Hand-over note after the visit to a kitchen-exhaust cleaning contractor

They want a magnetic-track duct-cleaning crawler, driven remotely, so that nobody has to crawl into greasy ducts. It washes with high-pressure jets, and the operator must see ahead, behind and where the jets land.

- Volume: 200 a year. Middle of the market: price counts, but a breakdown inside a duct counts more.
- Ducts: steel sheet, 1 to 1.5 mm thick, as small as 350 mm wide and 400 mm high inside. It must slide along walls without gouging them. Access doors take 500 mm of length.
- Mass: 14.5 kg at most. One person lifts it to the door.
- Travel: 7 m/min, up greasy slopes of 60° with the jets on, while hose and tether drag back with about 40 N. It must turn on the spot in wider ducts, and stay put on a slope if the power is cut.
- Aim: at least 50° to each side, and from level to 50° up.
- Water: their washers give 12 MPa and up to 20 litres a minute, through a 3/8 inch quick coupling.
- Supply: our control box and 20 m tether, 24 V and 60 W at most for the whole crawler, with data and video in the same cable.
- Environment: hot water, grease, alkaline degreaser, IP66. They hose it down afterwards.
- Recovery: if it jams, they drag it out backwards by the tether, with up to 900 N.
- Service: their own people change worn parts with hand keys.

The maker is a small equipment builder with laser cutting, folding, welding, turning, milling and printing in house. Nearby suppliers cast, forge, extrude, stamp, mould rubber and plastics, wind springs, plate, paint and assemble circuit boards.

The designer's answer:

## What the greasy slope asks

I expect about 16.3 kg, so the slope pulls with 16.3 × 9.81 × sin 60° = 138 N. Two jets add 44 N and the drag 40 N: 222 N in all. With a friction of 0.3 on grease, the tracks must press on the duct with 222 / 0.3 = 740 N. Weight gives 80 N of that; magnets must give 660 N.

Magnets fixed under the hull would have to clear seams and dirt, and pull weakens quickly with the gap. Magnets in the track shoes touch down anew at each step, 0.9 mm from the steel. I put them there.

## Shoes strong enough to climb, weak enough to turn

Each track is an 08B roller chain of 56 links, with a shoe on every second link. The axles stand 227 mm apart, so at least eight shoes a side lie flat. Each must pull with 660 / 16 = 41 N. Two N30 magnets, 15 × 15 × 5 mm, with opposite poles down and a steel plate behind them, should give about 50 N on 1 mm sheet; this is an estimate to be tested.

A stronger grade is tempting, but a turn drags every shoe sideways. On dry 1 mm sheet, eighteen shoes and the weight press with 1,060 N. At a friction of 0.7 the turning moment is 0.7 × 1,060 × 0.227 / 4 = 42 N m. Over the 218 mm between tracks and the 40.6 mm sprocket radius that is 7.8 N m a side, and about 9.4 with track friction. Above about 54 N a shoe, the tracks would stall.

At 11,200 shoes a year, tooling pays: the plate is stamped and NBR is moulded on to it. The rubber stands 1 mm proud, to grip and to shield the magnets.

Hexagon socket screws hold the shoes, because cross-recess ones would need a screwdriver beside the contractor's keys. The magnets are countersunk to 8.8 mm, so the screws on the hull's side end 0.57 mm below the rail's lip. At 9.2 mm they would sink deeper and leave 0.37 mm, about as much as their length may vary.

## Keeping the hull on its own tracks

A magnet holds the shoe, not the hull. If only the sprockets held the chain, the track would peel off from one end. The chain pins are therefore extended toward the hull and run over the lip of a milled acetal rail, so every shoe on the duct holds the machine.

## Track drives

The climb asks 111 N × 0.0406 m = 4.5 N m a side, about 4.8 with friction. At 254 mm a turn, 7 m/min is 27.6 rpm. The gearmotor gives 8 N m at 28 rpm and 10 N m at its current limit.

Straight motors on the axles would need 2 × 114 mm with gears and brakes, and the hull is 164 mm wide inside. Right-angle gearmotors lie lengthwise instead. Power-off brakes hold the slope: 0.05 N m × 200 is 10 N m at the axle.

Each rear axle runs in two 6902 bearings behind a lip seal. At 10 N m the chain pulls with 246 N, 17.1 mm outside the outer bearing; with 14.3 mm between bearings that one carries 540 N, well inside its static rating of about 2 kN.

The front sprockets idle on stub axles outside the hull, so no shaft passes its wall there. A sprung wheel takes up the first 3 mm of chain wear, and a slide under each idler, with 9 mm of travel, takes up the rest.

## A hull that survives degreaser

A cast aluminium hull would need patterns for 200 a year, and a coating, under which degreaser eats the metal wherever it is chipped. I use 304 sheet: a folded 2 mm shell closed by 3 mm side walls, laser cut and TIG welded. Outside, most metal parts are 303 or 304 stainless; the aluminium axle housings and tensioner arms are powder coated.

The belly cover closes on foam, with steel spacers that set its squeeze. The belly frame runs on into a towing eye. Beside its hole it has (24 − 10) × 4 = 56 mm² of steel, so 900 N gives 16 MPa, where 304 yields at about 200.

A smaller eye at the nose takes a safety line. If the tracks slip on a taut line, the jolt is about twice the climb's 222 N: 444 N on (18 − 10) × 4 = 32 mm², or 14 MPa. The front handle would put it on the bent legs of a bought casting, whose strength I don't know. This eye ends 0.5 mm behind the front rollers, so that it never meets a wall first.

Rollers on folded ears of the side plates stand furthest out at the sides and the nose, and meet the walls there first. Only when a worn chain has been drawn fully forward do the rubber shoes stand nearly 4 mm ahead of them, and meet a wall straight ahead before they do. At the tail the brass coupling stands out further: in a turn on the spot it swings 261 mm from the centre, the rollers 231.

## Aiming two jets with small motors

One central jet would take the camera's place. Two lances, 110 mm apart, leave the middle of the head to a camera and a lamp. Their axes cross the tilt axis, so recoil puts no torque on tilt, and equal jets cancel about pan. If one nozzle blocks, the other gives 22 N × 0.055 m = 1.2 N m.

The hoses' own spring adds an estimated 1.2 N m to each axis. Pan then needs 2.4 N m of its motor's 4, before seals and the head's weight on a slope. Tilt, with head weight and seals, needs an estimated 1.7 of 2 N m.

Both motors have worm gears, which hold without brakes. Each drives through a tolerance ring that slips when the head strikes something, at 6.5 N m for pan and 3.5 for tilt. Magnetic sensors on the driven side still give the true angle afterwards.

The pan hub turns in two 6804 bearings, 10.5 mm between centres. Level jets act 72.5 mm above the lower one: 44 × 72.5 / 10.5 = 304 N on the upper, again small for the bearing, whose static rating is about 2 kN.

## Water, cables and power

At 12 MPa water leaves at 155 m/s, so each 1.2 mm nozzle passes about 0.8 × 1.13 mm² × 155 m/s = 8.4 l/min. Rotary joints on both axes would avoid bending hoses, but add moving seals at full pressure. I use two looped DN5 thermoplastic hoses, 10 mm outside. They bend to about R 30; their limit is R 25. The head's cable loops between them and unplugs at the deck.

A climb draws 4.8 / 4.7 = 1.0 A a track, 49 W for both at full voltage. Lamps, cameras, brakes and logic take about 14 W. That makes 63 W, so the controller eases the tracks to stay within 60 W. On a descent the motors return power; two 68 ohm resistors on the side walls burn 26.7² / 34 = 21 W.

Motors, chains, bearings, seals, nozzles, lamps, cameras and couplings are bought.

## Building it and keeping it running

The hull is welded first, with its standoffs, bosses and splitter. The pan housing is built on the bench and bolted under the deck; axle cartridges, motors and board follow through the belly. Rails, tensioners and sprockets go on from outside. The shoes are screwed to the open chain, which is drawn in along the rail and closed with its link. The head comes last.

To tighten a worn chain, a key reaches the slide's screws through the side plate's slots and the idler's holes. For a new pan seal, the hub lifts out once motor, circlip and magnet carrier are off, and the housing is then unbolted.

## Check against the brief

- Duct width 350 mm: met, 309 over the rollers.
- Duct height 400 mm: 361 over the hose loops at 29° of tilt; to be tested at other tilts.
- Length 500 mm: met, 439 without the water hose, and 442 with a worn chain.
- Walls: the rollers lead, except straight ahead on a much worn chain, where the rubber shoes do; to be tested. Missed in reverse and in a turn on the spot, where the coupling can strike first: it needs a rubber sleeve that reaches past its end.
- Mass 14.5 kg: missed, about 16.3 estimated. The hull's sheet, side plates, sprockets and splitter must shed 1.8 kg; a weight list has to show how, and what stiffness it costs.
- Slope of 60°: to be tested. The margin is 50 against 41 N a shoe on 1 mm sheet, and thinner sheet leaves less. A slip would send it down on whoever feeds the tether: a taut safety line from above, of steel wire because the jets sweep across it, must hold the eye at the nose. What anchors the line above, keeps it taut on the climb and locks it in a slip has to be worked out.
- Holding without power: the brakes suffice, with 10 N m a side against the climb's 4.5; grip on grease is to be tested.
- Turn on the spot: to be tested on dry 1 mm sheet, where 9.4 N m lies above the motors' rated 8 but under their peak of 10. Missed on dry 1.5 mm sheet, where it asks about 10.1 N m against 10; there it must turn in an arc. The current limit must rise to give 12 N m, nearly a fifth above that estimate, if a test shows that the gears bear it.
- Speed 7 m/min: the motors reach it; on the full climb the power limit may trim it, to be tested.
- 24 V, 60 W: met: the controller's limit of 2.3 A and the brakes' 0.2 A make 2.5 A × 24 V = 60 W. Data and video go down the same tether in four twisted pairs.
- Aim: the controller allows 61° each way and from 7° down to 60° up, which meets it; whether the motors reach the ends against the hoses is to be tested.
- Views: nose, tail and head cameras cover all three; how much the rear handle and the trailing hose hide from the tail camera is to be tested.
- Water: flow met, at 17 l/min; pressure to be tested. Bought fittings are rated for 20 MPa or more; splitter and lance holders need a proof test.
- IP66, hot water and degreaser: to be tested. Plain N30 magnets stand about 80 °C, so the contractor must say how hot the water gets; above that they need a heat-resistant grade.
- Towing 900 N: the eye sees only 16 MPa on a straight pull; a slanting pull, and the load on the braked tracks, are to be tested.
- Service with hand keys: met for tightening the chain and for the shoes; missed for the idler bearings and the pan and right tilt seals, which need circlip pliers, and for a new chain, whose clip needs pliers too. Would the contractor accept pliers for these? Axle and idler bearings are also press-fitted, so their spares must come as complete cartridges and idlers.
- 200 a year: only the shoes need moulds and dies; whether the maker's milling and welding hours suffice has to be worked out.
- Cost: not costed; bought parts and workshop hours must be priced before release.
- Breakdowns: working life isn't shown; drives, chains, seals and flexing hoses need an endurance run.

Two more weak spots remain. Peeling the crawler off 1 mm sheet by its front handle takes about 290 N. That can strain a back, so each crawler comes with a polyethylene board, 300 × 450 × 20 mm. Laid in the duct at the door, it takes the crawler before anyone lifts it, with the safety line still on where the duct slopes. Through 20 mm a shoe should pull with less than 1 N, and the hose loops then stand 381 mm high. One end is bevelled over 100 mm, so that the screws under the rollers clear it by about 5 mm. On grease, with a friction of 0.3, the board itself would slide on slopes above about 17°, so there a cord must tie it to the door's frame. A test must show that the magnets let go, and that the board stays in place when the crawler climbs on to it. Hose stiffness is assumed; a stiffer hose could push the tilt motor past its rating, so a sample must be measured under pressure.

The model that follows has neither the lighter parts, the higher current limit, the coupling's sleeve nor the board yet. I will not release it until the weight, the cost, the turning torque, the coupling's sleeve, the upper end of the safety line, the board's test and the question of the pliers are settled.

design.py (build123d, millimetres) builds the pieces and their assembly, and ends with product, the parts list, where each made piece names the folder of its shop programs. Its other words: bodies: what moves as one, the first standing still; joins: how the copies of a body hold; joints: a tree, each at 0 in the pose drawn; stops: copies that meet at the end of a range; couples: gears, screws, belts and cables; springs: their two ends; cables: drawn only; order: each copy with the way it comes from, and how far; show: about six seconds of the product at work; yearly: how many are made in a year; spec: the ratings, loads, sizes and flows of such a product; drives: what moves each axis; tools: tool points with their payload. Part 1 of 4:

FILE: design.py
"""Magnetic-track duct-cleaning crawler. The nose points to -y; the crawler's right side is -x."""

import functools
import math

from build123d import *


SIDES = (-1, 1)
SIDE_NAMES = {-1: "right", 1: "left"}
ON_FLOOR = (Align.CENTER, Align.CENTER, Align.MIN)
HANGING = (Align.CENTER, Align.CENTER, Align.MAX)
PITCHES = {3: 0.5, 4: 0.7, 5: 0.8, 6: 1, 8: 1.25}
CLEARANCE = {3: 3.4, 4: 4.5, 5: 5.5, 8: 9}
G14, G14_PITCH, G14_DRILL = 13.16, 1.337, 11.8  # ISO 228 G1/4
G38, G38_PITCH, G38_DRILL = 16.66, 1.337, 15.25  # ISO 228 G3/8
GASKET_T, GASKET_GAP = 1, 0.8  # rubber washers are squeezed by a fifth
FOAM_T, FOAM_GAP, LIMITER_D = 1.5, 1, {3: 5, 4: 7}  # closed-cell foam under the covers is squeezed by a third, down to steel limiters
BEARING_FIT = 0.01  # over the bore where an inner ring is pressed on, under it where it slides on
LEAD_IN = 0.5
EDGE_BREAK = 0.3  # the brush takes this off the cut edges of the long sheet pieces

# Hull
HULL_HALF, NOSE_Y, TAIL_Y = 85, -162, 158
BELLY_Z, BROW_Z, DECK_Z, SLOPE = 25, 86, 130, 20
SHELL_T, SHELL_R, WALL_T = 2, 6, 3
CREST_Y = NOSE_Y + (DECK_Z - BROW_Z) / math.tan(math.radians(SLOPE))
HULL_LINE = [(NOSE_Y, BELLY_Z), (NOSE_Y, BROW_Z), (CREST_Y, DECK_Z), (TAIL_Y, DECK_Z), (TAIL_Y, BELLY_Z)]
HULL_Y, HULL_L = (NOSE_Y + TAIL_Y) / 2, TAIL_Y - NOSE_Y
WALL_X = HULL_HALF - WALL_T
FRAME_T, FRAME_BAR, COVER_T = 4, 12, 1.5  # belly frame and cover
FRAME_W, FRAME_L = 2 * WALL_X, HULL_L - 2 * SHELL_T
BELLY_HOLES = [(s * (FRAME_W - FRAME_BAR) / 2, (k / 5 - 0.5) * (FRAME_L - FRAME_BAR)) for s in SIDES for k in range(6)]
BELLY_HOLES += [(s * (FRAME_W - FRAME_BAR) / 6, e * (FRAME_L - FRAME_BAR) / 2) for s in SIDES for e in SIDES]
COVER_Z = BELLY_Z - FOAM_GAP - COVER_T
TOW_W, TOW_HOLE, TOW_Y, TOW_PLAY = 24, 10, TAIL_Y + 12, 0.2  # a tongue of the belly frame is the towing eye for the tether's strength member
LINE_W, LINE_Y = 18, NOSE_Y - 6  # a shorter one at the nose takes the safety line, and ends behind the front rollers
LAMP_X, LAMP_Z, STEM_D, STEM_L, STEM_HOLE = 60, 61.5, 10, 18, 10.3
LAMP_D, LAMP_H, LENS_D, CAMERA_D, CAMERA_H = 23, 9.5, 17, 20, 11.5
TAIL_EYE_Z, TAIL_EYE_X, SOCKET_Z, SOCKET_D = 108, 26, 52, 20  # rear camera, lamp, vent and tether socket
GLAND_HOLE, GLAND_NUT, DECK_SOCKET_Y, HEAD_PLUG_H = 12.3, (12, 17, 3.5), 97, 38  # the head's cable plugs into the deck
HANDLE_X, HANDLE_D, HANDLE_LEG, HANDLE_ANGLE, HANDLE_FOOT_W, HANDLE_FOOT_T = 49, 8, 40, 48, 14, 5
HANDLE_KNEE, HANDLE_TOE = 12, 12  # from the screw to the knee and to the foot's end
FRONT_HANDLE_UP, REAR_HANDLE_Z = 41, 94  # its screws, up the slope from the brow and on the tail

# Tracks: ISO 606 08B-1 chain with K1 tabs
CHAIN_PITCH, CHAIN_LINKS, ROLLER_D, CHAIN_INNER, LINK_T, LINK_H = 12.7, 56, 8.51, 7.75, 1.5, 11.8
TAB_H, TAB_HOLES, TAB_SPAN, TAB_W, PIN_D, PIN_HALF = 8.9, 25.4, 37.6, 11.5, 4.45, 8.5
CONNECTING_LINK, CLIP_T = 20, 0.8  # the shoe under which the chain is closed, and its spring clip
PIN_REACH = 12  # toward the hull the pins are extended, and run over the rail's lip
TRACK_X, AXLE_Y, AXLE_Z = 109, 113.5, 58.5
TEETH, TOOTH_W, TOOTH_PLAY, SPROCKET_D = 20, 7.2, 0.15, 86
SPROCKET_HUB_D, SPROCKET_L, SPROCKET_X = 28, 14.4, TRACK_X - TOOTH_W / 2
SPROCKET_HOLES, SPROCKET_HOLE_D, BOLT_CIRCLE_R = 8, 15, 23.5  # a key reaches the housing screws through the arc slots and these holes
SHOE_PHASE = {-1: 15, 1: 4}  # degrees by which the foremost shoe stands above the axle
SHOE_L, SHOE_W, SHOE_FLOOR, SHOE_PROUD = 42, 20, 1, 1  # 80 Shore A: lips and pad give 0.1 under a shoe's 50 N
MAGNET, MAGNET_T, MAGNET_SINK_D, RETURN_T, RETURN_CORNER, SHOE_DRAFT = 15, 5, 8.8, 2, 1, 1
MAGNET_CORNER, MAGNET_PLAY = 0.8, 0.3  # between a magnet and each lip
SHOE_H = SHOE_FLOOR + RETURN_T + MAGNET_T + SHOE_PROUD
RETURN_L, RETURN_W = TAB_HOLES + MAGNET, 18  # the rubber is moulded on to the plate, which reaches under both lips
RETURN_HOLES = [(-TAB_HOLES / 2, CLEARANCE[4]), (0, 3), (TAB_HOLES / 2, CLEARANCE[4])]  # their collars pass through the rubber floor and seat on the chain's tabs
PAD_L, PAD_H, PAD_SINK = TAB_HOLES - MAGNET - 0.4, MAGNET_T + SHOE_PROUD, 1
SUNK_HEADS = {3: 6.72, 4: 8.96}  # ISO 10642: the cone's full diameter

# Cartridges of the two drive axles, at the rear
HOUSING_FLANGE_D, HOUSING_FLANGE_T, HOUSING_LAND_D, HOUSING_D, HOUSING_L, HOUSING_SEAT_L = 56, 6.5, 38, 34, 29.5, 21.5
HOUSING_GASKET_T, HOUSING_GASKET_GAP = 2, 1.6
HOUSING_X = WALL_X - HOUSING_GASKET_GAP - HOUSING_FLANGE_T
HOUSING_HOLES = [(BOLT_CIRCLE_R, 0), (0, BOLT_CIRCLE_R), (-BOLT_CIRCLE_R, 0), (0, -BOLT_CIRCLE_R)]
AXLE_BEARING, AXLE_SEAL = (15, 28, 7), (15, 24, 7)
AXLE_END_PLAY, AXLE_COLLAR_D, AXLE_END_D = 0.2, 18, 12
AXLE_SHOULDER = SPROCKET_X - HOUSING_X
AXLE_L = AXLE_SHOULDER + SPROCKET_L - 0.4
KEY_W, KEY_L, KEY_SEAT, KEYWAY_TOP = 4, 12, 3.5, 7.8  # DIN 6885 4 x 4
KEY_Z = (AXLE_SHOULDER + AXLE_L) / 2
END_WASHER_D, END_WASHER_T, END_THREAD, END_DRILLED = 20, 2, 10, 12.5
CAP_T, CAP_BORE, MOTOR_SINK_D = 4, 24, {3: 7, 4: 9.4}
AXLE_START, STUB_END, STUB_KEY_Z = LEAD_IN - CAP_T, -26, -16  # the rear axles end in a keyed stub, in the motor's hollow output
BEVEL_W, BEVEL_T, BEVEL_OUTPUT_D = 42, 44, 18  # right-angle planetary gearmotor, size 42
TRACK_MOTOR_BODY = [(42, 34), (37, 58), (34, 22)]  # diameter and length of the gear stages, the motor, and the brake with the encoder
TRACK_MOTOR_HOLES = [(s * 15, e * 15) for s in SIDES for e in SIDES]

# Front idlers. Each turns on an axle that is welded to a slide; a draw screw takes up the chain's wear, and two screws clamp the slide to the hull
TAKE_UP = 9  # forward from the place for a new chain; with the sprung wheel's 3 mm that takes up 21 mm, 3 % of the chain
SLIDE_T, SLIDE_R, SLIDE_SCREW_Z = 5, 7.5, 21.5  # a key reaches these screws through the side plate's arc slots and the idler's holes
SLIDE_SCREWS = [(-AXLE_Y - TAKE_UP / 2, AXLE_Z + k * SLIDE_SCREW_Z) for k in SIDES]
BOSS_D, BOSS_SPIGOT, BOSS_L, BOSS_THREAD, BOSS_DRILLED = 12, 10, 12, 7.5, 9.5  # blind, so that the hull stays tight
HULL_LUG_W, HULL_LUG_T, HULL_LUG_TAB, WELD_PLAY = 12, 4, 8, 0.2  # one lug bears the draw screw, and one stops the tension arm
DRAW_Y, DRAW_Z, DRAW_RELIEF = -143, 3.5, 7  # the lug; the screw, over the slide; the plain end of its hole in the axle
IDLER_X, IDLER_L, IDLER_HUB_D, IDLER_HOLE_D, IDLER_SEAT_Z = 97, 24.5, 34, 11, 5
IDLER_TEETH_Z, IDLER_RING_Z = SPROCKET_X - IDLER_X, IDLER_SEAT_Z + 2 * AXLE_BEARING[2]
IDLER_SEAL, IDLER_COVER_T = (AXLE_COLLAR_D, 24, 4), 4
IDLER_RING, IDLER_CIRCLIP = (25.2, 28.7, 1.2), (14.3, 18.7, 1)  # snap ring SB 28: inside, groove, thickness; DIN 471, 15 mm: groove, outside, thickness
FRONT_SPIGOT_D, FRONT_SPIGOT_L, FRONT_COLLAR_L = 12, SLIDE_T - 1, IDLER_X + IDLER_SEAT_Z - HULL_HALF - SLIDE_T
FRONT_GROOVE_Z = FRONT_COLLAR_L + 2 * AXLE_BEARING[2]
FRONT_AXLE_L = FRONT_GROOVE_Z + 2.5

# Side plates, with their ears and guide rollers
PLATE_X, PLATE_T, PLATE_R, PLATE_BEND_R, PLATE_EDGE = 123, 3, 36.5, 3, 31.5
PLATE_EYE_D, ARC_R, ARC_W, ARC_SPAN = 15, 22.5, 6, 50
CHEVRONS, CHEVRON_PITCH, CHEVRON_FIRST, CHEVRON_SWEEP, CHEVRON_HALF, CHEVRON_W = 9, 15.8, -66, 12.5, 12.5, 4
STANDOFF_Y, STANDOFF_Z, STANDOFF_D, STANDOFF_SPIGOT, STANDOFF_THREAD, STANDOFF_DRILLED = 70.5, 25, 10, 6, 10, 12.5
STANDOFF_L = PLATE_X - HULL_HALF
STANDOFFS = [(e * STANDOFF_Y, k * STANDOFF_Z) for e in SIDES for k in SIDES]
EAR_ROOT, EAR_TIP_R, EAR_RELIEF, EAR_HEEL = 102.5, 6, 4, 4  # the heel lies on the brake's die
EAR_TOP = -PLATE_EDGE - PLATE_BEND_R
GUIDE_X, GUIDE_Y, GUIDE_D, GUIDE_T, GUIDE_EYE, GUIDE_EDGE = 144, 167, 21, 8, 11.5, 1.5
GUIDE_BEARING, GUIDE_GAP, GUIDE_LIP, GUIDE_PRESS = (4, 13, 5), 0.8, 1.2, 0.1  # the lip under the bearing keeps the roller on
GUIDE_Z = AXLE_Z + EAR_TOP + GUIDE_GAP

# Tensioners and chain rails
WHEEL_TEETH, WHEEL_D, WHEEL_PLAY, WHEEL_BORE, WHEEL_AT = 9, 42, 0.25, 12, (-15, AXLE_Z + 41)
PIVOT_AT = (-STANDOFF_Y, AXLE_Z + STANDOFF_Z)
ARM_X, ARM_T, ARM_BOSS_R, ARM_EYE, ARM_TIP_R, ARM_SWING = 96, 12, 10, 14, 8, 9
ARM_TAIL, ARM_RISE = 20, 8.5  # the tail lies flat on its lug when the wheel has risen by 8 mm; before that, the idler is drawn forward
ARM_TAIL_R = ARM_BOSS_R - ARM_TAIL * math.sin(math.radians(ARM_RISE))
ARM_LUG_AT = (PIVOT_AT[0] - ARM_TAIL + 2.5, PIVOT_AT[1] - ARM_BOSS_R - HULL_LUG_T / 2)
ARM_TIP = (WHEEL_AT[0] - PIVOT_AT[0], WHEEL_AT[1] - PIVOT_AT[1])
ARM_SEAT, SPRING_Y = 1, -32  # the spring's seat lies ARM_SEAT under the pivot
SHOULDER_D, SHOULDER_L = 8, 12  # ISO 7379
BUSH_PLAY, BUSH_PRESS, BUSH_COLLAR_D = 0.1, 0.05, 17
PIVOT_PLAY, PIVOT_PRESS, PIVOT_END_PLAY = 0.25, 0.09, 0.3  # acetal closes in when it is pressed and warm
RAIL_X, RAIL_Z, RAIL_W, RAIL_HALF_H, RAIL_L = (HULL_HALF + PLATE_X) / 2, AXLE_Z - STANDOFF_Z, 37, 7.5, 145
RAIL_HIGH, RAIL_SEAT_D, RAIL_FLOAT = RAIL_Z + RAIL_HALF_H, STANDOFF_D + 0.2, 0.6  # hot water lengthens the rail by nearly a millimetre
RIB_X, RIB_W, RIB_SOLE, RIB_RAMP = TRACK_X - RAIL_X, 7, -11.2, 10  # the rib bears on the chain's rollers
# The lip reaches under the extended pins, so that every shoe of the lower run holds the hull to the duct; horns carry it on past the sprockets' teeth
LIP_FACE, LIP_ROOT, LIP_BACK, LIP_TOP, LIP_T, LIP_ROOM = RIB_X - 7.6, RIB_X - PIN_REACH - 0.5, RIB_X - PIN_REACH - 5.5, -18, 2, 6
HORN_L, HORN_SHOULDER, LIP_RAMP = 212, 80, (8, 1.4)
SPRING_WIRE, SPRING_D, SPRING_COILS, SPRING_FREE = 1.4, 11, 14, 57
POST_D, POST_FLANGE_D, POST_FLANGE_T, POST_SPIGOT_D, POST_SPIGOT_L = 7.5, 12, 1.5, 6, 8
SPRING_Z = RAIL_HIGH + POST_FLANGE_T
SPRING_L = PIVOT_AT[1] - ARM_SEAT - SPRING_Z
POST_H = round(PIVOT_AT[1] - (SPRING_Y - PIVOT_AT[0] + POST_D / 2 - LEAD_IN) * math.tan(math.radians(ARM_SWING)) - ARM_SEAT - RAIL_HIGH, 1)

# Pan joint
HUB_D, HUB_T, YOKE_Z, HUB_SCREW_R, HUB_SCREWS, HUB_PILOT_D, HUB_PILOT_H = 50, 6, 137, 8.5, 6, 8, 2.5
HUB_THREAD, HUB_DRILLED = 6.5, 9
PAN_BOLT_X, PAN_DECK_HOLE, PAN_BOLT_THREAD, PAN_BOLT_DRILLED = 56, 28, 15, 19
PAN_BEARING, PAN_SEAL, PAN_SPACER_T, PAN_SHOULDER_D = (20, 32, 7), (25, 32, 5), 3.5, 23  # the hub only rocks, and slides into both bearings by hand
# A stainless holder carries seal and O-ring, so that the wash meets no aluminium; its floor keeps the upper bearing in
HOLDER_D, HOLDER_T, HOLDER_BORE, HOLDER_PLAY, PAN_END_PLAY = 46, 6.9, 27, 0.04, 0.1
PAN_HOUSING_R, PAN_EAR_R, PAN_HOUSING_T, PAN_THROAT_D, PAN_PLATE_T = 26, 10, 33, 29, 4
PAN_RING, PAN_GROOVE = (37, 3), (35, 43, 2.25)  # O-ring against the deck, and its groove: inside, outside, depth
PAN_TOP = DECK_Z - SHELL_T
PAN_SEAT_DEPTH = HOLDER_T + PAN_END_PLAY + 2 * PAN_BEARING[2] + PAN_SPACER_T
PAN_PLATE_Z = PAN_TOP - PAN_HOUSING_T - PAN_PLATE_T
PAN_PLATE_HOLES, PAN_PLATE_THREAD, PAN_PLATE_DRILLED = [(s * 24.5, e * 9) for s in SIDES for e in SIDES], 10, 13
GEARBOX_W, GEARBOX_T, GEARBOX_BACK, GEARBOX_FRONT, CAN_D, CAN_L = 40, 34, 20, 38, 31, 71  # 5840 worm gearmotor
GEARBOX_HOLES = [(x, y) for x in (10, -30) for y in (-14, 14)]
MOTOR_SHAFT, SOCKET_PLAY = (8, 3, 14), 0.05  # diameter, axis to flat, length
PAN_CIRCLIP = (19, 24, 1.2)  # DIN 471, 20 mm: groove, outside, thickness
CIRCLIP_PLAY, GLUE_PLAY = 0.1, 0.05
# The magnet's carrier slides on to a flat of the hub, between the lower bearing and the circlip, and comes off with the magnet on it
CARRIER_D, CARRIER_L, CARRIER_FLANGE_D, CARRIER_FLANGE_T, HUB_FLAT = 22, 5, 23.5, 1.2, 9
CARRIER_SEAT = (PAN_BEARING[0], HUB_FLAT)  # diameter, axis to flat
HUB_GROOVE_Z = PAN_TOP - PAN_SEAT_DEPTH - CARRIER_L - YOKE_Z
HUB_FLAT_Z = HUB_GROOVE_Z + CARRIER_L + 0.2
HUB_L, LUG_W, LUG_H, PAN_STOP = YOKE_Z - PAN_PLATE_Z - LEAD_IN, 8, 3.9, 62  # the hub's lug meets a tooth in the motor plate at each end
# Pan and tilt motor each turn a sleeve in a tolerance ring, which slips in a strike: at 6.5 and at 3.5 N m
SLEEVE_D, SLEEVE_L, SLIP_BORE, SLIP_PRESS, PAN_SLIP_L, TILT_SLIP_L = 12, MOTOR_SHAFT[2], 13.5, 0.04, 10, 6
# A magnet on each hub and a sensor beside it give the true angle, after a slip too
PAN_MAGNET, PAN_SENSOR, PAN_SENSOR_Y, PAN_POCKET_W = (CARRIER_D + GLUE_PLAY, 27, 3), (15, 11, 2.5), 20, 16
PAN_SENSOR_Z, PAN_SENSOR_HOLES, PAN_SENSOR_THREAD, PAN_SENSOR_DRILLED = -PAN_SEAT_DEPTH - CARRIER_FLANGE_T, [(s * 4.5, 21.5) for s in SIDES], 5, 7

# Yoke and tilt joint
YOKE_HALF, YOKE_T, YOKE_END = 44, 3, 42
TILT_Y, TILT_Z, TILT, TILT_DOWN, TILT_UP = 29, 179.5, 29, -8, 61  # at its lowest the head passes the tracks' crests by 10 mm, and its nozzles by 15
CHEEK = [(-YOKE_END, YOKE_Z + 2 * YOKE_T), (18, 194.5, 14), (46, 194.5, 12), (51, 177, 14), (YOKE_END, 160, 20), (YOKE_END, YOKE_Z + 2 * YOKE_T)]
CHEEK_WINDOW, CHEEK_WEB_R = [(-14, 151, 2.5), (29, 151, 2.5), (29, 187)], 18.5
CHEEK_SCREW, CHEEK_SCREW_D, TILT_SCREW_PITCH = (18, 147.3), 4.2, 16
FLANGE_D, FLANGE_T = 30, 5
STOP_R, STOP_ANGLES, STOP_LUG_W, STOP_LUG_R, STOP_LUG_ANGLE = 20, (-77, 30), 6, 23.5, -50  # the right hub's lug stands between two of the head's screws
# The right hub locates the head; the left one takes the drive, and slides to the yoke's width
TILT_BEARING, TILT_SEAL, TILT_SEAL_GAP = {-1: (10, 22, 6), 1: (17, 26, 5)}, {-1: (12, 18, 4), 1: (17, 24, 4)}, 0.5
TILT_CIRCLIP, TILT_MAGNET = (9.6, 13, 1), (6, 2.5)  # DIN 471, 10 mm
BLOCK_T, BLOCK_THROAT_PLAY, TILT_RING, TILT_GROOVE = 12, 1.5, (22, 2), (21, 26.2, 1.5)  # bearing blocks in the head, with an O-ring against its wall
BLOCK = [(22, 16, 4), (-15, 14, 8), (-41, -20.5, 4), (9, -24.5, 4), (22, 3, 8)]  # stainless, since the wash reaches their seals
TILT_PLATE = [(22, 16, 4), (-38, 12.5, 4), (-38, -19, 4), (-30, -24.5, 4), (15, -24.5, 4), (22, -17.5, 4)]
BLOCK_SCREWS = [(-32, -16), (-20, 0), *((STOP_R * math.cos(math.radians(a)), STOP_R * math.sin(math.radians(a))) for a in STOP_ANGLES)]
TILT_PLATE_T, TILT_PLATE_BORE = {-1: 3, 1: 4}, {-1: 19, 1: 21}  # the block's screws go into these plates, which carry sensor and motor
TILT_MOTOR_HOLES = [(y, z) for y in (11, -22) for z in (-9, 9)]  # 4632 worm gearmotor
TILT_GEARBOX, TILT_CAN_D, TILT_CAN_L, TILT_CAN_DROP = (15, 31, 32, 22), 24, 39, 3  # behind and ahead of the shaft, height, thickness
TILT_SENSOR, TILT_SENSOR_Y, TILT_SENSOR_HOLES = (22, 25, 3.5), 4, TILT_MOTOR_HOLES[:2]
JUNCTION, JUNCTION_Y, JUNCTION_PITCH = (20, 23, 7), -33, 14
JUNCTION_HOLES = [(JUNCTION_Y, s * JUNCTION_PITCH / 2) for s in SIDES]

# Head, drawn level: the tilt axis is its origin, and the lances point to -y
HEAD_HALF, HEAD_T, HEAD_WALL_T, HEAD_FACE, HEAD_BACK = 34.5, 1.5, 2, -115, 34
HEAD_BROW, HEAD_CHIN, HEAD_BELLY, LID_SLOPE = 9.5, -18.5, -28, 5
HEAD_NAPE = HEAD_BROW + (HEAD_BACK - HEAD_T - HEAD_FACE) * math.tan(math.radians(LID_SLOPE))
HEAD_LINE = [(HEAD_BACK, HEAD_NAPE), (HEAD_BACK, -12), (18, HEAD_BELLY), (-33, HEAD_BELLY), (-47, HEAD_CHIN), (HEAD_FACE, HEAD_CHIN), (HEAD_FACE, HEAD_BROW)]
HEAD_EYE_X, HEAD_EYE_Z, HEAD_AXLE_HOLE = 17, -5, 18.5
HEAD_VENT_AT = (5, 6)  # in the back wall
HEAD_INNER = HEAD_HALF - HEAD_WALL_T
TILT_HUB_X = YOKE_HALF - YOKE_T
BLOCK_REACH = TILT_HUB_X - HEAD_INNER + BLOCK_T  # from the cheek to the block's inner face
TILT_HUB_L, STOP_HUB_L = BLOCK_REACH + 2, BLOCK_REACH + 2.3
LID_L, LID_T, RIM_L, RIM_T, RIM_BAR, LID_GLAND = 150, 1.5, 146.2, 3, 7, (-11.6, 53.5)  # at any turn the gland's nut clears rim and gasket
LID_HOLES = [(s * (HEAD_INNER - RIM_BAR / 2), (k / 3 - 0.5) * (RIM_L - RIM_BAR)) for s in SIDES for k in range(4)]
LID_HOLES += [(0, e * (RIM_L - RIM_BAR) / 2) for e in SIDES]

# Water path
LANCE_X, LANCE_AF, LANCE_REAR, LANCE_L, LANCE_WEB, LANCE_THREAD = 55, 19, -66, 35, (7, 33), 12.5
LANCE_FACE_D, LANCE_CHAMFER = 18.8, 1.7  # the hexagon's corners are taken off at both ends
NOZZLE_L, NOZZLE_RING, NOZZLE_RING_Z, SEAL_RING_T, NIPPLE_NUT_Z = 47.5, (13, 1.5), 23, 1.5, 9.5
LANCE_RUN, MANIFOLD_RUN, FERRULE_D, FERRULE_L = 27, 20, 14.5, 30
HOSE_D = 10  # DN5; a hose of 12 would flex on less than three diameters at the top of the tilt
LANCE_RISE, MANIFOLD_RISE = 24, 31  # from the port's axis to the ferrule
LANCE_SWIVEL, MANIFOLD_SWIVEL = {-1: 22, 1: -7}, {-1: 9, 1: 6}  # degrees by which the hose elbows lean to +x
BRACKET_HALF, BRACKET_Y, BRACKET_TOP, BRACKET_T, BRACKET_TOE, BRACKET_TOE_H, BRACKET_CREST = 45, 154, 178, 2, 108, 9, 8
PORT_X, PORT_Z = 26, 166
SPIGOT_D, SPIGOT_L, SPIGOT_PLAY = 19, BRACKET_T + 0.5, 0.2  # the splitter is welded to the bracket, and its ports pass through it
SPLITTER_HALF, SPLITTER_TAIL, SPLITTER_L, SPLITTER_T, SPLITTER_CHEEK, SPLITTER_NECK = 36, 14, 61, 22, 18, 36  # narrow over the rear handle
PORT_THREAD, PORT_DRILLED, INLET_THREAD, INLET_DRILLED = 11, 13.2, 12.5, 27
BRANCH_D, BRANCH_ANGLE, BRANCH_OFFSET, BRANCH_L = 4.5, 30, 3.2, 49
COUPLING_L, NIPPLE_L = 47, 12
SPLITTER_Y = BRACKET_Y - SPIGOT_L

# Controller, hanging under a tray with its sockets toward the belly cover
BOARD_W, BOARD_L, BOARD_T, BOARD_R, BOARD_Y, BOARD_HOLE = 124, 84, 1.6, 3, -72, 3.2
BOARD_HOLES = [(s * 57, e * 37) for s in SIDES for e in SIDES]
TRAY_Z, TRAY_T, TRAY_L, TRAY_POST, TRAY_POST_D = 95, 2, 84, 10, 4.2
TRAY_WINDOW = (140, 58)
PLUG_SERIES = {"XH": (2.5, 5.8, 10, 3), "PH": (2, 4.5, 8, 2)}  # JST: pitch, depth, height with the plug, amperes
BOARD_Z = TRAY_Z + TRAY_T - TRAY_POST
# Sockets that take the same plug have the same pin-out; J1, J2 and J13 have empty ways for that
SOCKETS = {  # reference: piece, series, ways, middle of the pin row on the board, turn
    "J1": ("Power socket", "XH", 5, (-55, 19.25), 90),
    "J2": ("Data socket", "XH", 10, (-55, -10.75), 90),
    "J3": ("Right track socket", "XH", 8, (41, 36), 0),
    "J4": ("Left track socket", "XH", 8, (-41, 36), 0),
    "J5": ("Pan socket", "PH", 2, (-21.25, 36), 0),
    "J6": ("Head socket", "XH", 9, (13, 36), 0),
    "J7": ("Right lamp socket", "XH", 2, (34, -36), 0),
    "J8": ("Left lamp socket", "XH", 2, (-34, -36), 0),
    "J9": ("Tail lamp socket", "XH", 2, (56, 6), 90),
    "J10": ("Nose camera socket", "XH", 4, (0, -36), 0),
    "J11": ("Tail camera socket", "XH", 4, (56, -12), 90),
    "J12": ("Pan sensor socket", "XH", 3, (-9, 36), 0),
    "J13": ("Dump socket", "XH", 6, (56, 23.5), 90),
}
# A dump resistor on each side wall burns what the track motors return on a descent; it is turned so that its two holes lie level
DUMP_Y, DUMP_PITCH, DUMP_TURN, DUMP_BODY, DUMP_FOOT_T, DUMP_L = -52, 27, 47, (27.3, 14, 14.8), 2, 51
DUMP_SCREWS = [(DUMP_Y + e * DUMP_PITCH / 2, AXLE_Z) for e in SIDES]

# Turned outlines: (diameter, height), from the lower end up
C = LEAD_IN
STANDOFF_SKIN = [(STANDOFF_SPIGOT - 2 * C, -WALL_T), (STANDOFF_SPIGOT, C - WALL_T), (STANDOFF_SPIGOT, 0), (STANDOFF_D, 0), (STANDOFF_D, STANDOFF_L - C), (STANDOFF_D - 2 * C, STANDOFF_L)]
HOUSING_SKIN = [(HOUSING_FLANGE_D - 2 * C, 0), (HOUSING_FLANGE_D, C), (HOUSING_FLANGE_D, HOUSING_FLANGE_T), (HOUSING_LAND_D, HOUSING_FLANGE_T),
                (HOUSING_LAND_D, WALL_X - HOUSING_X), (HOUSING_D, WALL_X - HOUSING_X), (HOUSING_D, HOUSING_L - 1), (HOUSING_D - 2, HOUSING_L)]
HOUSING_BORE = [(AXLE_BEARING[1] + 2 * C, 0), (AXLE_BEARING[1], C), (AXLE_BEARING[1], HOUSING_SEAT_L), (AXLE_SEAL[1], HOUSING_SEAT_L), (AXLE_SEAL[1], HOUSING_L - C), (AXLE_SEAL[1] + 2 * C, HOUSING_L)]
AXLE_D = AXLE_BEARING[0] + BEARING_FIT
DRIVE_AXLE_SKIN = [(AXLE_END_D - 2 * C, STUB_END), (AXLE_END_D - 0.02, STUB_END + C), (AXLE_END_D - 0.02, AXLE_START),
                   (AXLE_D - 2 * C, AXLE_START), (AXLE_D, AXLE_START + C), (AXLE_D, AXLE_END_PLAY + AXLE_BEARING[2]),
                   (AXLE_COLLAR_D, AXLE_END_PLAY + AXLE_BEARING[2]), (AXLE_COLLAR_D, HOUSING_SEAT_L - AXLE_BEARING[2]), (AXLE_D, HOUSING_SEAT_L - AXLE_BEARING[2]),
                   (AXLE_D, AXLE_SHOULDER - 1), (AXLE_D - 0.8, AXLE_SHOULDER), (AXLE_END_D - 0.02, AXLE_SHOULDER), (AXLE_END_D - 0.02, AXLE_L - C), (AXLE_END_D - 2 * C, AXLE_L)]
JOURNAL_D = AXLE_BEARING[0] - BEARING_FIT
AXLE_SKIN = [(FRONT_SPIGOT_D - 2 * C, -FRONT_SPIGOT_L), (FRONT_SPIGOT_D, C - FRONT_SPIGOT_L), (FRONT_SPIGOT_D, 0), (AXLE_COLLAR_D, 0),
             (AXLE_COLLAR_D, FRONT_COLLAR_L - 1), (AXLE_COLLAR_D - 0.8, FRONT_COLLAR_L), (JOURNAL_D, FRONT_COLLAR_L), (JOURNAL_D, FRONT_AXLE_L - C), (JOURNAL_D - 2 * C, FRONT_AXLE_L)]
BOSS_SKIN = [(BOSS_D - 2 * C, -BOSS_L), (BOSS_D, C - BOSS_L), (BOSS_D, -WALL_T), (BOSS_SPIGOT, -WALL_T), (BOSS_SPIGOT, -C), (BOSS_SPIGOT - 2 * C, 0)]
SPROCKET_SKIN = [(SPROCKET_D - 8, 0), (SPROCKET_D, 1), (SPROCKET_D, TOOTH_W - 1), (SPROCKET_D - 8, TOOTH_W), (SPROCKET_HUB_D, TOOTH_W), (SPROCKET_HUB_D, SPROCKET_L - C), (SPROCKET_HUB_D - 2 * C, SPROCKET_L)]
SPROCKET_BORE = [(AXLE_END_D + C, 0), (AXLE_END_D, C / 2), (AXLE_END_D, SPROCKET_L)]
IDLER_SKIN = [(IDLER_HUB_D - 2 * C, 0), (IDLER_HUB_D, C), (IDLER_HUB_D, IDLER_TEETH_Z), *((d, IDLER_TEETH_Z + z) for d, z in SPROCKET_SKIN[:4]),
              (IDLER_HUB_D, IDLER_TEETH_Z + TOOTH_W), (IDLER_HUB_D, IDLER_L - C), (IDLER_HUB_D - 2 * C, IDLER_L)]
IDLER_SEAT_D = AXLE_BEARING[1] - BEARING_FIT
IDLER_BORE = [(IDLER_SEAL[1] + 2 * C, 0), (IDLER_SEAL[1], C), (IDLER_SEAL[1], IDLER_SEAT_Z), (IDLER_SEAT_D, IDLER_SEAT_Z), (IDLER_SEAT_D, IDLER_L - C), (IDLER_SEAT_D + 2 * C, IDLER_L)]
WHEEL_SKIN = [(WHEEL_D - 6, 0), (WHEEL_D, 1), (WHEEL_D, TOOTH_W - 1), (WHEEL_D - 6, TOOTH_W)]
WHEEL_EYE = [(WHEEL_BORE, 0), (WHEEL_BORE, TOOTH_W)]
WHEEL_BUSH_COLLAR = SPROCKET_X - ARM_X - ARM_T / 2 - 0.2
WHEEL_BUSH_L = SHOULDER_L - 0.4 - WHEEL_BUSH_COLLAR
WHEEL_BUSH_SKIN = [(BUSH_COLLAR_D, -WHEEL_BUSH_COLLAR), (BUSH_COLLAR_D, 0), (WHEEL_BORE + BUSH_PRESS, 0), (WHEEL_BORE + BUSH_PRESS, WHEEL_BUSH_L - C), (WHEEL_BORE - C, WHEEL_BUSH_L)]
WHEEL_BUSH_BORE = [(SHOULDER_D + BUSH_PLAY, -WHEEL_BUSH_COLLAR), (SHOULDER_D + BUSH_PLAY, WHEEL_BUSH_L)]
PIVOT_COLLAR = ARM_X - ARM_T / 2 - HULL_HALF - PIVOT_END_PLAY
PIVOT_L = STANDOFF_L - 2 * PIVOT_END_PLAY - PIVOT_COLLAR
PIVOT_SKIN = [(BUSH_COLLAR_D, -PIVOT_COLLAR), (BUSH_COLLAR_D, 0), (ARM_EYE + PIVOT_PRESS, 0), (ARM_EYE + PIVOT_PRESS, ARM_T), (ARM_EYE - 2, ARM_T + 1), (ARM_EYE - 2, PIVOT_L)]
PIVOT_BORE = [(STANDOFF_D + PIVOT_PLAY + 2 * C, -PIVOT_COLLAR), (STANDOFF_D + PIVOT_PLAY, C - PIVOT_COLLAR), (STANDOFF_D + PIVOT_PLAY, PIVOT_L)]
POST_SKIN = [(POST_SPIGOT_D - 2 * C, -POST_SPIGOT_L), (POST_SPIGOT_D + 0.1, C - POST_SPIGOT_L), (POST_SPIGOT_D + 0.1, 0), (POST_FLANGE_D, 0), (POST_FLANGE_D, POST_FLANGE_T),
             (POST_D, POST_FLANGE_T), (POST_D, POST_H - C), (POST_D - 2 * C, POST_H)]
GUIDE_SKIN = [(GUIDE_D, 0, GUIDE_EDGE), (GUIDE_D, GUIDE_T, GUIDE_EDGE)]
GUIDE_BORE = [(GUIDE_EYE, 0), (GUIDE_EYE, GUIDE_LIP), (GUIDE_BEARING[1] - GUIDE_PRESS, GUIDE_LIP), (GUIDE_BEARING[1] - GUIDE_PRESS, GUIDE_T - C), (GUIDE_BEARING[1] + C, GUIDE_T)]
HUB_LAND_Z = PAN_TOP - HOLDER_T - PAN_END_PLAY - YOKE_Z
HUB_SKIN = [(PAN_BEARING[0] - 2 * C, -HUB_L), (PAN_BEARING[0] - BEARING_FIT, C - HUB_L), (PAN_BEARING[0] - BEARING_FIT, HUB_LAND_Z),
            (PAN_SHOULDER_D, HUB_LAND_Z), (PAN_SEAL[0], HUB_LAND_Z + 2), (PAN_SEAL[0], -HUB_T),
            (HUB_D, -HUB_T), (HUB_D, -C), (HUB_D - 2 * C, 0), (HUB_PILOT_D - 0.1, 0), (HUB_PILOT_D - 0.1, HUB_PILOT_H - C), (HUB_PILOT_D - 2 * C, HUB_PILOT_H)]
HOLDER_SKIN = [(HOLDER_D - 2 * C, -HOLDER_T), (HOLDER_D - HOLDER_PLAY, C - HOLDER_T), (HOLDER_D - HOLDER_PLAY, 0)]
HOLDER_SEAT = [(HOLDER_BORE, -HOLDER_T), (HOLDER_BORE, -PAN_SEAL[2]), (PAN_SEAL[1], -PAN_SEAL[2]), (PAN_SEAL[1], -C), (PAN_SEAL[1] + 2 * C, 0)]
CARRIER_SKIN = [(CARRIER_D - C, -CARRIER_L), (CARRIER_D, C - CARRIER_L), (CARRIER_D, -CARRIER_FLANGE_T), (CARRIER_FLANGE_D, -CARRIER_FLANGE_T), (CARRIER_FLANGE_D, 0)]
SLEEVE_SKIN = [(SLEEVE_D - C, 0), (SLEEVE_D, C), (SLEEVE_D, SLEEVE_L - C), (SLEEVE_D - C, SLEEVE_L)]
PAN_SPACER_SKIN = [(PAN_BEARING[1] - 0.1, 0), (PAN_BEARING[1] - 0.1, PAN_SPACER_T)]
PAN_SPACER_BORE = [(PAN_THROAT_D, 0), (PAN_THROAT_D, PAN_SPACER_T)]
INNER_SPACER_SKIN = [(PAN_SHOULDER_D, 0), (PAN_SHOULDER_D, C), (PAN_THROAT_D - C, C), (PAN_THROAT_D - C, PAN_SPACER_T - C), (PAN_SHOULDER_D, PAN_SPACER_T - C), (PAN_SHOULDER_D, PAN_SPACER_T)]
INNER_SPACER_BORE = [(PAN_BEARING[0] + 0.1, 0), (PAN_BEARING[0] + 0.1, PAN_SPACER_T)]
TILT_HUB_D, STOP_HUB_D, STOP_HUB_LAND = TILT_BEARING[1][0] - BEARING_FIT, TILT_BEARING[-1][0] - BEARING_FIT, TILT_BEARING[-1][2] - BLOCK_REACH
TILT_HUB_SKIN = [(TILT_HUB_D - 2 * C, -TILT_HUB_L), (TILT_HUB_D, 1.5 - TILT_HUB_L), (TILT_HUB_D, -FLANGE_T), (FLANGE_D, -FLANGE_T), (FLANGE_D, -1), (FLANGE_D - 2, 0)]
STOP_HUB_SKIN = [(STOP_HUB_D - C, -STOP_HUB_L), (STOP_HUB_D, C - STOP_HUB_L), (STOP_HUB_D, STOP_HUB_LAND), (TILT_SEAL[-1][0] - C, STOP_HUB_LAND),
                 (TILT_SEAL[-1][0], STOP_HUB_LAND + 1), (TILT_SEAL[-1][0], -FLANGE_T), (2 * STOP_LUG_R, -FLANGE_T), (2 * STOP_LUG_R, 0)]


# ---------------------------------------------------------------- sketches and cutters that several pieces share

def outline(corners):
    """A polygon; a third number rounds that corner."""
    with BuildSketch() as sketch:
        Polygon(*[c[:2] for c in corners], align=None)
        for x, y, radius in [c for c in corners if len(c) == 3]:
            fillet(sketch.vertices().sort_by_distance((x, y, 0))[0], radius)
    return sketch.sketch


def skins(line, t, r):
    """Both skins of a sheet that is folded along line, with its thickness to the right and inner radius r."""
    ways = [(Vector(b) - Vector(a)).normalized() for a, b in zip(line, line[1:])]
    normals = [Vector(w.Y, -w.X) for w in ways]
    near, far = [line[0]], [tuple(Vector(line[0]) + normals[0] * t)[:2]]
    for point, a, b in zip(line[1:], normals, normals[1:]):
        turns_right = a.cross(b).Z < 0
        near.append((*point, r + t * turns_right))
        far.append((*tuple(Vector(point) + (a + b) * (t / (1 + a.dot(b))))[:2], r + t * (not turns_right)))
    return near + [line[-1]], far + [tuple(Vector(line[-1]) + normals[-1] * t)[:2]]


def folded(line, t, r):
    near, far = skins(line, t, r)
    return outline(near + far[::-1])


def cut_edges(part, t, eye=0):
    """The square edges along both skins of a sheet piece; of its round holes, only those of the diameter eye."""
    normals = {}
    for face in part.faces():
        for edge in face.edges():
            normals.setdefault(edge, []).append(face.normal_at(edge @ 0.5))
    square = [e for e, n in normals.items() if abs(n[0].dot(n[-1])) < 0.01 and abs(e.length - t) > 0.001]
    return ShapeList(e for e in square if not e.is_closed or abs(2 * e.radius - eye) < 0.001)


def half_section(skin, bore=None):
    """The section of a turned piece, ready to be revolved about z."""
    bore = bore or [(0, skin[0][1]), (0, skin[-1][1])]
    return Plane.XZ * outline([(d / 2, *rest) for d, *rest in skin + bore[::-1]])


def tapped_hole(d, thread, drilled, core=None):
    """The room of a blind tapped hole, from z = 0 down."""
    with BuildPart() as room:
        Cylinder(d / 2, thread, align=HANGING)
        Cylinder((core or d - PITCHES[d]) / 2, drilled, align=HANGING)
    return room.part


def flatted(d, flat):
    """The section of a motor's D shaft; the flat looks to +x."""
    with BuildSketch() as sketch:
        Circle(d / 2)
        with Locations((flat + d / 2, 0)):
            Rectangle(d, d, mode=Mode.SUBTRACT)
    return sketch.sketch


def groove(inner, outer, depth):
    """The room of a ring groove, from z = 0 down."""
    with BuildPart() as room:
        Cylinder(outer / 2, depth, align=HANGING)
        Hole(inner / 2)
    return room.part


def key_seat(z):
    """The room of a key's seat in an axle, on its +x side."""
    with BuildPart() as room:
        with BuildSketch(Plane.YZ.offset(KEY_SEAT)):
            with Locations((0, z)):
                SlotOverall(KEY_L, KEY_W, rotation=90)
        extrude(amount=KEY_W)
    return room.part


def pitch_radius(teeth):
    return CHAIN_PITCH / 2 / math.sin(math.pi / teeth)


def toothed(teeth, d, play):
    """A chain wheel's outline: a roller seat, and two flanks struck from the neighbouring seats."""
    seat, step = ROLLER_D / 2 + play, 360 / teeth
    here, beside = Vector(pitch_radius(teeth), 0), Vector(pitch_radius(teeth), 0).rotate(Axis.Z, step)
    flank, reach = CHAIN_PITCH - seat, d / 2 + 0.3
    foot = here + (beside - here).normalized() * seat
    spread = math.degrees(math.acos((reach ** 2 + here.length ** 2 - flank ** 2) / (2 * reach * here.length)))
    tip = Vector(reach, 0).rotate(Axis.Z, step - spread)
    with BuildSketch() as sketch:
        with BuildLine():
            for k in range(teeth):
                at = lambda p, flip=1: Vector(p.X, flip * p.Y).rotate(Axis.Z, k * step)
                RadiusArc(at(tip, -1), at(foot, -1), -flank)
                ThreePointArc(at(foot, -1), at(here - Vector(seat, 0)), at(foot))
                RadiusArc(at(foot), at(tip), -flank)
                Line(at(tip), at(tip, -1).rotate(Axis.Z, step))
        make_face()
    return sketch.sketch


def pierced(width, length, radius, holes, d, window=None):
    """A rectangular plate with a pattern of holes and, for frames and gaskets, a window."""
    with BuildSketch() as sketch:
        RectangleRounded(width, length, radius)
        if window:
            RectangleRounded(*window, 4, mode=Mode.SUBTRACT)
        with Locations(holes):
            Circle(d / 2, mode=Mode.SUBTRACT)
    return sketch.sketch


def lozenge(r, ear_x, ear_r):
    """An oval flange: a circle and two ears, joined by tangents."""
    lean = Vector(0, 1).rotate(Axis.Z, -math.degrees(math.asin((r - ear_r) / ear_x)))
    quarter = [(r * lean.X, r * lean.Y), (ear_x + ear_r * lean.X, ear_r * lean.Y)]
    half = quarter + [(x, -y) for x, y in quarter[::-1]]
    with BuildSketch() as sketch:
        Polygon(half + [(-x, -y) for x, y in half], align=None)
        Circle(r)
        with GridLocations(2 * ear_x, 0, 2, 1):
            Circle(ear_r)
    return sketch.sketch


# ---------------------------------------------------------------- frames of reference

def facing(origin, way, across=(1, 0, 0)):
    return Location(Plane(origin, x_dir=across, z_dir=way))


def outward(side, x, y, z):
    """On that side of the crawler, with z pointing out and x to the rear."""
    return facing((side * x, y, z), (side, 0, 0), (0, 1, 0))


FLIP = Rot(180, 0, 0)
NOSE, TAIL = facing((0, NOSE_Y, 0), (0, -1, 0)), facing((0, TAIL_Y, 0), (0, 1, 0), (-1, 0, 0))
FRONT_HANDLE = Pos(0, NOSE_Y, BROW_Z) * Rot(SLOPE, 0, 0) * Pos(0, FRONT_HANDLE_UP, 0)
REAR_HANDLE = facing((0, TAIL_Y, REAR_HANDLE_Z), (0, 1, 0))
HANDLE_FEET = [at * Pos(s * HANDLE_X, 0, 0) for at in (FRONT_HANDLE, REAR_HANDLE) for s in SIDES]
HULL_LAMPS = [NOSE * Pos(s * LAMP_X, LAMP_Z) for s in SIDES] + [TAIL * Pos(TAIL_EYE_X, TAIL_EYE_Z)]
HULL_CAMERAS = [NOSE * Pos(0, LAMP_Z), TAIL * Pos(0, TAIL_EYE_Z)]
VENT, TETHER, DECK_SOCKET = TAIL * Pos(-TAIL_EYE_X, TAIL_EYE_Z), TAIL * Pos(0, SOCKET_Z), Pos(0, DECK_SOCKET_Y, DECK_Z)
HEAD = Pos(0, TILT_Y, TILT_Z) * Rot(-TILT, 0, 0)
HEAD_EYES = [facing((s * HEAD_EYE_X, HEAD_FACE, HEAD_EYE_Z), (0, -1, 0)) for s in SIDES]
HEAD_VENT = facing((HEAD_VENT_AT[0], HEAD_BACK, HEAD_VENT_AT[1]), (0, 1, 0))
RIM = Pos(0, (HEAD_FACE + HEAD_BACK) / 2, HEAD_BROW + (HEAD_BACK - HEAD_FACE) / 2 * math.tan(math.radians(LID_SLOPE))) * Rot(LID_SLOPE, 0, 0)
BOARD = Pos(0, BOARD_Y, BOARD_Z) * Rot(0, 180, 0)

# ---------------------------------------------------------------- the chain's pitch line

def chain_runs():
    """Front sprocket, lower run, rear sprocket, rear slope, tension wheel, front slope: (links, centre or start, teeth or 0, angle or end)."""
    wheels = [(Vector(-AXLE_Y, AXLE_Z), TEETH), (Vector(AXLE_Y, AXLE_Z), TEETH), (Vector(WHEEL_AT), WHEEL_TEETH)]
    leaves = []
    for (a, za), (b, zb) in zip(wheels, wheels[1:] + wheels[:1]):
        span = b - a
        leaves.append(math.atan2(span.Y, span.X) - math.acos((pitch_radius(za) - pitch_radius(zb)) / span.length))
    runs = []
    for k, (centre, teeth) in enumerate(wheels):
        wrap = (leaves[k] - leaves[k - 1]) % math.tau
        following, its_teeth = wheels[(k + 1) % 3]
        out = Vector(math.cos(leaves[k]), math.sin(leaves[k]))
        start, end = centre + out * pitch_radius(teeth), following + out * pitch_radius(its_teeth)
        runs += [(wrap / math.tau * teeth, centre, teeth, leaves[k - 1] % math.tau), ((end - start).length / CHAIN_PITCH, start, 0, end)]
    return runs


@functools.cache
def chain_pins(side):
    """The (y, z) of every pin; a shoe sits between pins 0 and 1, 2 and 3, and so on."""
    runs = chain_runs()
    whole = sum(run[0] for run in runs)
    first = (math.pi - math.radians(SHOE_PHASE[side]) - runs[0][3]) / math.tau * TEETH - 0.5
    pins = []
    for k in range(CHAIN_LINKS):
        left = (first + k * whole / CHAIN_LINKS) % whole
        for links, start, teeth, end in runs:
            if left <= links:
                turn = math.degrees(end + left / teeth * math.tau) if teeth else 0
                pins.append(start + (Vector(pitch_radius(teeth), 0).rotate(Axis.Z, turn) if teeth else (end - start) * (left / links)))
                break
            left -= links
    return pins


def link_places(side, first):
    """Every second link, with z pointing out of the loop."""
    pins = chain_pins(side)
    pairs = [(pins[k], pins[(k + 1) % CHAIN_LINKS]) for k in range(first, CHAIN_LINKS, 2)]
    return [facing((0, (a.X + b.X) / 2, (a.Y + b.Y) / 2), (0, b.Y - a.Y, a.X - b.X)) for a, b in pairs]


def meshed(side, y, z, teeth):
    """The turn about an outward axis that puts a tooth gap under the best seated roller."""
    pin = min(chain_pins(side), key=lambda p: (p - Vector(y, z)).length) - Vector(y, z)
    return Rot(0, 0, math.remainder(side * math.degrees(math.atan2(pin.Y, pin.X)), 360 / teeth))


# ---------------------------------------------------------------- hull

def make_hull_shell(brushed=True):
    with BuildPart() as shell:
        extrude(Plane.YZ * folded(HULL_LINE, SHELL_T, SHELL_R), HULL_HALF, both=True)
        for places, d in ((HULL_LAMPS + HULL_CAMERAS, STEM_HOLE), (HANDLE_FEET, CLEARANCE[5]), ([VENT, DECK_SOCKET], GLAND_HOLE), ([TETHER], SOCKET_D + 0.3),
                          ([Pos(0, 0, DECK_Z)], PAN_DECK_HOLE), ([Pos(s * PAN_BOLT_X, 0, DECK_Z) for s in SIDES], CLEARANCE[8])):
            with Locations(places):
                Hole(d / 2, SHELL_T + 1)
        with Locations((0, TAIL_Y, BELLY_Z)):
            Box(TOW_W + 2 * TOW_PLAY, 3 * SHELL_T, FRAME_T + TOW_PLAY, align=ON_FLOOR, mode=Mode.SUBTRACT)
        with Locations((0, NOSE_Y, BELLY_Z)):
            Box(LINE_W + 2 * TOW_PLAY, 3 * SHELL_T, FRAME_T + TOW_PLAY, align=ON_FLOOR, mode=Mode.SUBTRACT)
        if brushed:  # the inner edges lie in the welds
            chamfer(shell.faces().sort_by(Axis.Z)[-1].outer_wire().edges().filter_by(Axis.Y), EDGE_BREAK)
            chamfer([e for e in cut_edges(shell.part, SHELL_T).filter_by(Axis.X) if abs((e @ 0.5).Y - HULL_Y) > (HULL_L - SHELL_T) / 2], EDGE_BREAK)
    return shell.part


def make_hull_side():
    with BuildPart() as side:
        with BuildSketch(Plane.YZ):
            add(outline(skins(HULL_LINE, SHELL_T, SHELL_R)[1]))
            with Locations((AXLE_Y, AXLE_Z)):
                Circle(HOUSING_D / 2 + 0.15, mode=Mode.SUBTRACT)
                with Locations(HOUSING_HOLES):
                    Circle(CLEARANCE[4] / 2, mode=Mode.SUBTRACT)
            with Locations([(y, AXLE_Z + z) for y, z in STANDOFFS]):
                Circle((STANDOFF_SPIGOT + WELD_PLAY) / 2, mode=Mode.SUBTRACT)
            with Locations(SLIDE_SCREWS):
                Circle((BOSS_SPIGOT + WELD_PLAY) / 2, mode=Mode.SUBTRACT)
            with Locations(Pos(ARM_LUG_AT), Pos(DRAW_Y, AXLE_Z) * Rot(0, 0, 90)):
                Rectangle(HULL_LUG_TAB + WELD_PLAY, HULL_LUG_T + WELD_PLAY, mode=Mode.SUBTRACT)
            with Locations(DUMP_SCREWS):
                Circle(CLEARANCE[3] / 2, mode=Mode.SUBTRACT)
        extrude(amount=WALL_T / 2, both=True)
    return side.part


BELLY_WINDOW = (FRAME_W - 2 * FRAME_BAR, FRAME_L - 2 * FRAME_BAR)


def make_belly_frame(brushed=True):
    with BuildPart() as frame:
        with BuildSketch():
            add(pierced(FRAME_W, FRAME_L, 1, BELLY_HOLES, 4, BELLY_WINDOW))
            with Locations((0, TOW_Y - HULL_Y)):
                Rectangle(TOW_W, TOW_Y - TAIL_Y + FRAME_BAR, align=(Align.CENTER, Align.MAX))
                Circle(TOW_W / 2)
                Circle(TOW_HOLE / 2, mode=Mode.SUBTRACT)
            with Locations((0, LINE_Y - HULL_Y)):
                Rectangle(LINE_W, NOSE_Y - LINE_Y + FRAME_BAR, align=(Align.CENTER, Align.MIN))
                Circle(LINE_W / 2)
                Circle(TOW_HOLE / 2, mode=Mode.SUBTRACT)
        extrude(amount=FRAME_T)
        if brushed:  # the window and both eyes; the rim lies in the weld
            edges = cut_edges(frame.part, FRAME_T, TOW_HOLE)
            chamfer([e for e in edges if abs((e @ 0.5).X) < FRAME_W / 2 - 1 and abs(abs((e @ 0.5).Y) - FRAME_L / 2) > 1], EDGE_BREAK)
    return frame.part


def make_belly_gasket():
    with BuildPart() as gasket:
        extrude(pierced(2 * HULL_HALF - 1, HULL_L - 1, 3, BELLY_HOLES, LIMITER_D[4], BELLY_WINDOW), FOAM_T)
    return gasket.part


def make_belly_cover(brushed=True):
    with BuildPart() as cover:
        extrude(pierced(2 * HULL_HALF, HULL_L, 3, BELLY_HOLES, CLEARANCE[4]), COVER_T)
        if brushed:
            chamfer(cut_edges(cover.part, COVER_T), EDGE_BREAK)
    return cover.part


def make_board_tray():
    with BuildPart() as tray:
        extrude(pierced(FRAME_W, TRAY_L, 1, BOARD_HOLES, TRAY_POST_D, TRAY_WINDOW), TRAY_T)
    return tray.part


def make_controller_board():
    with BuildPart() as board:
        extrude(pierced(BOARD_W, BOARD_L, BOARD_R, BOARD_HOLES, BOARD_HOLE), BOARD_T)
    return board.part


def make_standoff():
    with BuildPart() as standoff:
        revolve(half_section(STANDOFF_SKIN), Axis.Z)
        with Locations((0, 0, STANDOFF_L)):
            add(tapped_hole(4, STANDOFF_THREAD, STANDOFF_DRILLED), mode=Mode.SUBTRACT)
    return standoff.part


def make_slide_boss():
    """z = 0 lies in the wall's outer face."""
    with BuildPart() as boss:
        revolve(half_section(BOSS_SKIN), Axis.Z)
        add(tapped_hole(5, BOSS_THREAD, BOSS_DRILLED), mode=Mode.SUBTRACT)
    return boss.part


def make_hull_lug():
    """It stands along y on the wall, with its tab in a slot."""
    eye = SLIDE_T + DRAW_Z
    with BuildPart() as lug:
        with BuildSketch():
            Rectangle(HULL_LUG_W, eye, align=(Align.CENTER, Align.MIN))
            Rectangle(HULL_LUG_TAB, WALL_T, align=(Align.CENTER, Align.MAX))
            with Locations((0, eye)):
                Circle(HULL_LUG_W / 2)
                Circle(CLEARANCE[4] / 2, mode=Mode.SUBTRACT)
        extrude(amount=HULL_LUG_T / 2, both=True)
    return lug.part


# ---------------------------------------------------------------- axles

def make_bearing_housing():
    with BuildPart() as housing:
        revolve(half_section(HOUSING_SKIN, HOUSING_BORE), Axis.Z)
        with Locations(HOUSING_HOLES):
            Hole(CLEARANCE[4] / 2, HOUSING_FLANGE_T)
    return housing.part


def flange_sketch(bore, hole):
    with BuildSketch() as sketch:
        Circle(HOUSING_FLANGE_D / 2)
        Circle(bore / 2, mode=Mode.SUBTRACT)
        with Locations(HOUSING_HOLES):
            Circle(hole / 2, mode=Mode.SUBTRACT)
    return sketch.sketch


def make_housing_gasket():
    with BuildPart() as gasket:
        extrude(flange_sketch(HOUSING_LAND_D + 0.2, CLEARANCE[4]), HOUSING_GASKET_T)
    return gasket.part


def make_motor_plate():
    with BuildPart() as plate:
        extrude(flange_sketch(CAP_BORE, 4), CAP_T)
        with Locations([(x, y, CAP_T) for x, y in TRACK_MOTOR_HOLES]):
            CounterSinkHole(CLEARANCE[4] / 2, MOTOR_SINK_D[4] / 2, counter_sink_angle=90)
    return plate.part


def make_drive_axle():
    with BuildPart() as axle:
        revolve(half_section(DRIVE_AXLE_SKIN), Axis.Z)
        with Locations((0, 0, AXLE_L)):
            add(tapped_hole(4, END_THREAD, END_DRILLED), mode=Mode.SUBTRACT)
        add([key_seat(KEY_Z), key_seat(STUB_KEY_Z)], mode=Mode.SUBTRACT)
    return axle.part


def make_idler_slide():
    with BuildPart() as slide:
        with BuildSketch():
            RectangleRounded(TAKE_UP + 2 * SLIDE_R, 2 * (SLIDE_SCREW_Z + SLIDE_R), SLIDE_R)
            Circle((FRONT_SPIGOT_D + WELD_PLAY) / 2, mode=Mode.SUBTRACT)
            with GridLocations(0, 2 * SLIDE_SCREW_Z, 1, 2):
                SlotCenterToCenter(TAKE_UP, CLEARANCE[5], mode=Mode.SUBTRACT)
        extrude(amount=SLIDE_T)
    return slide.part


def make_axle():
    """The idler's; z = 0 is the face of its slide, and the draw screw comes in from -x."""
    with BuildPart() as axle:
        revolve(half_section(AXLE_SKIN), Axis.Z)
        with Locations((0, 0, FRONT_GROOVE_Z + IDLER_CIRCLIP[2] + CIRCLIP_PLAY)):
            add(groove(*IDLER_CIRCLIP[:2], IDLER_CIRCLIP[2] + CIRCLIP_PLAY), mode=Mode.SUBTRACT)
        with Locations(facing((AXLE_COLLAR_D / 2, 0, DRAW_Z), (1, 0, 0), (0, 1, 0))):
            CounterBoreHole(4 / 2, CLEARANCE[4] / 2, DRAW_RELIEF)
    return axle.part


def make_idler_sprocket():
    with BuildPart() as idler:
        revolve(half_section(IDLER_SKIN, IDLER_BORE), Axis.Z)
        extrude(toothed(TEETH, SPROCKET_D, TOOTH_PLAY), IDLER_L, mode=Mode.INTERSECT)
        with PolarLocations(BOLT_CIRCLE_R, SPROCKET_HOLES):
            Hole(IDLER_HOLE_D / 2, IDLER_L)
        with Locations((0, 0, IDLER_RING_Z)):
            Cylinder(IDLER_RING[1] / 2, IDLER_RING[2] + CIRCLIP_PLAY, align=ON_FLOOR, mode=Mode.SUBTRACT)
    return idler.part
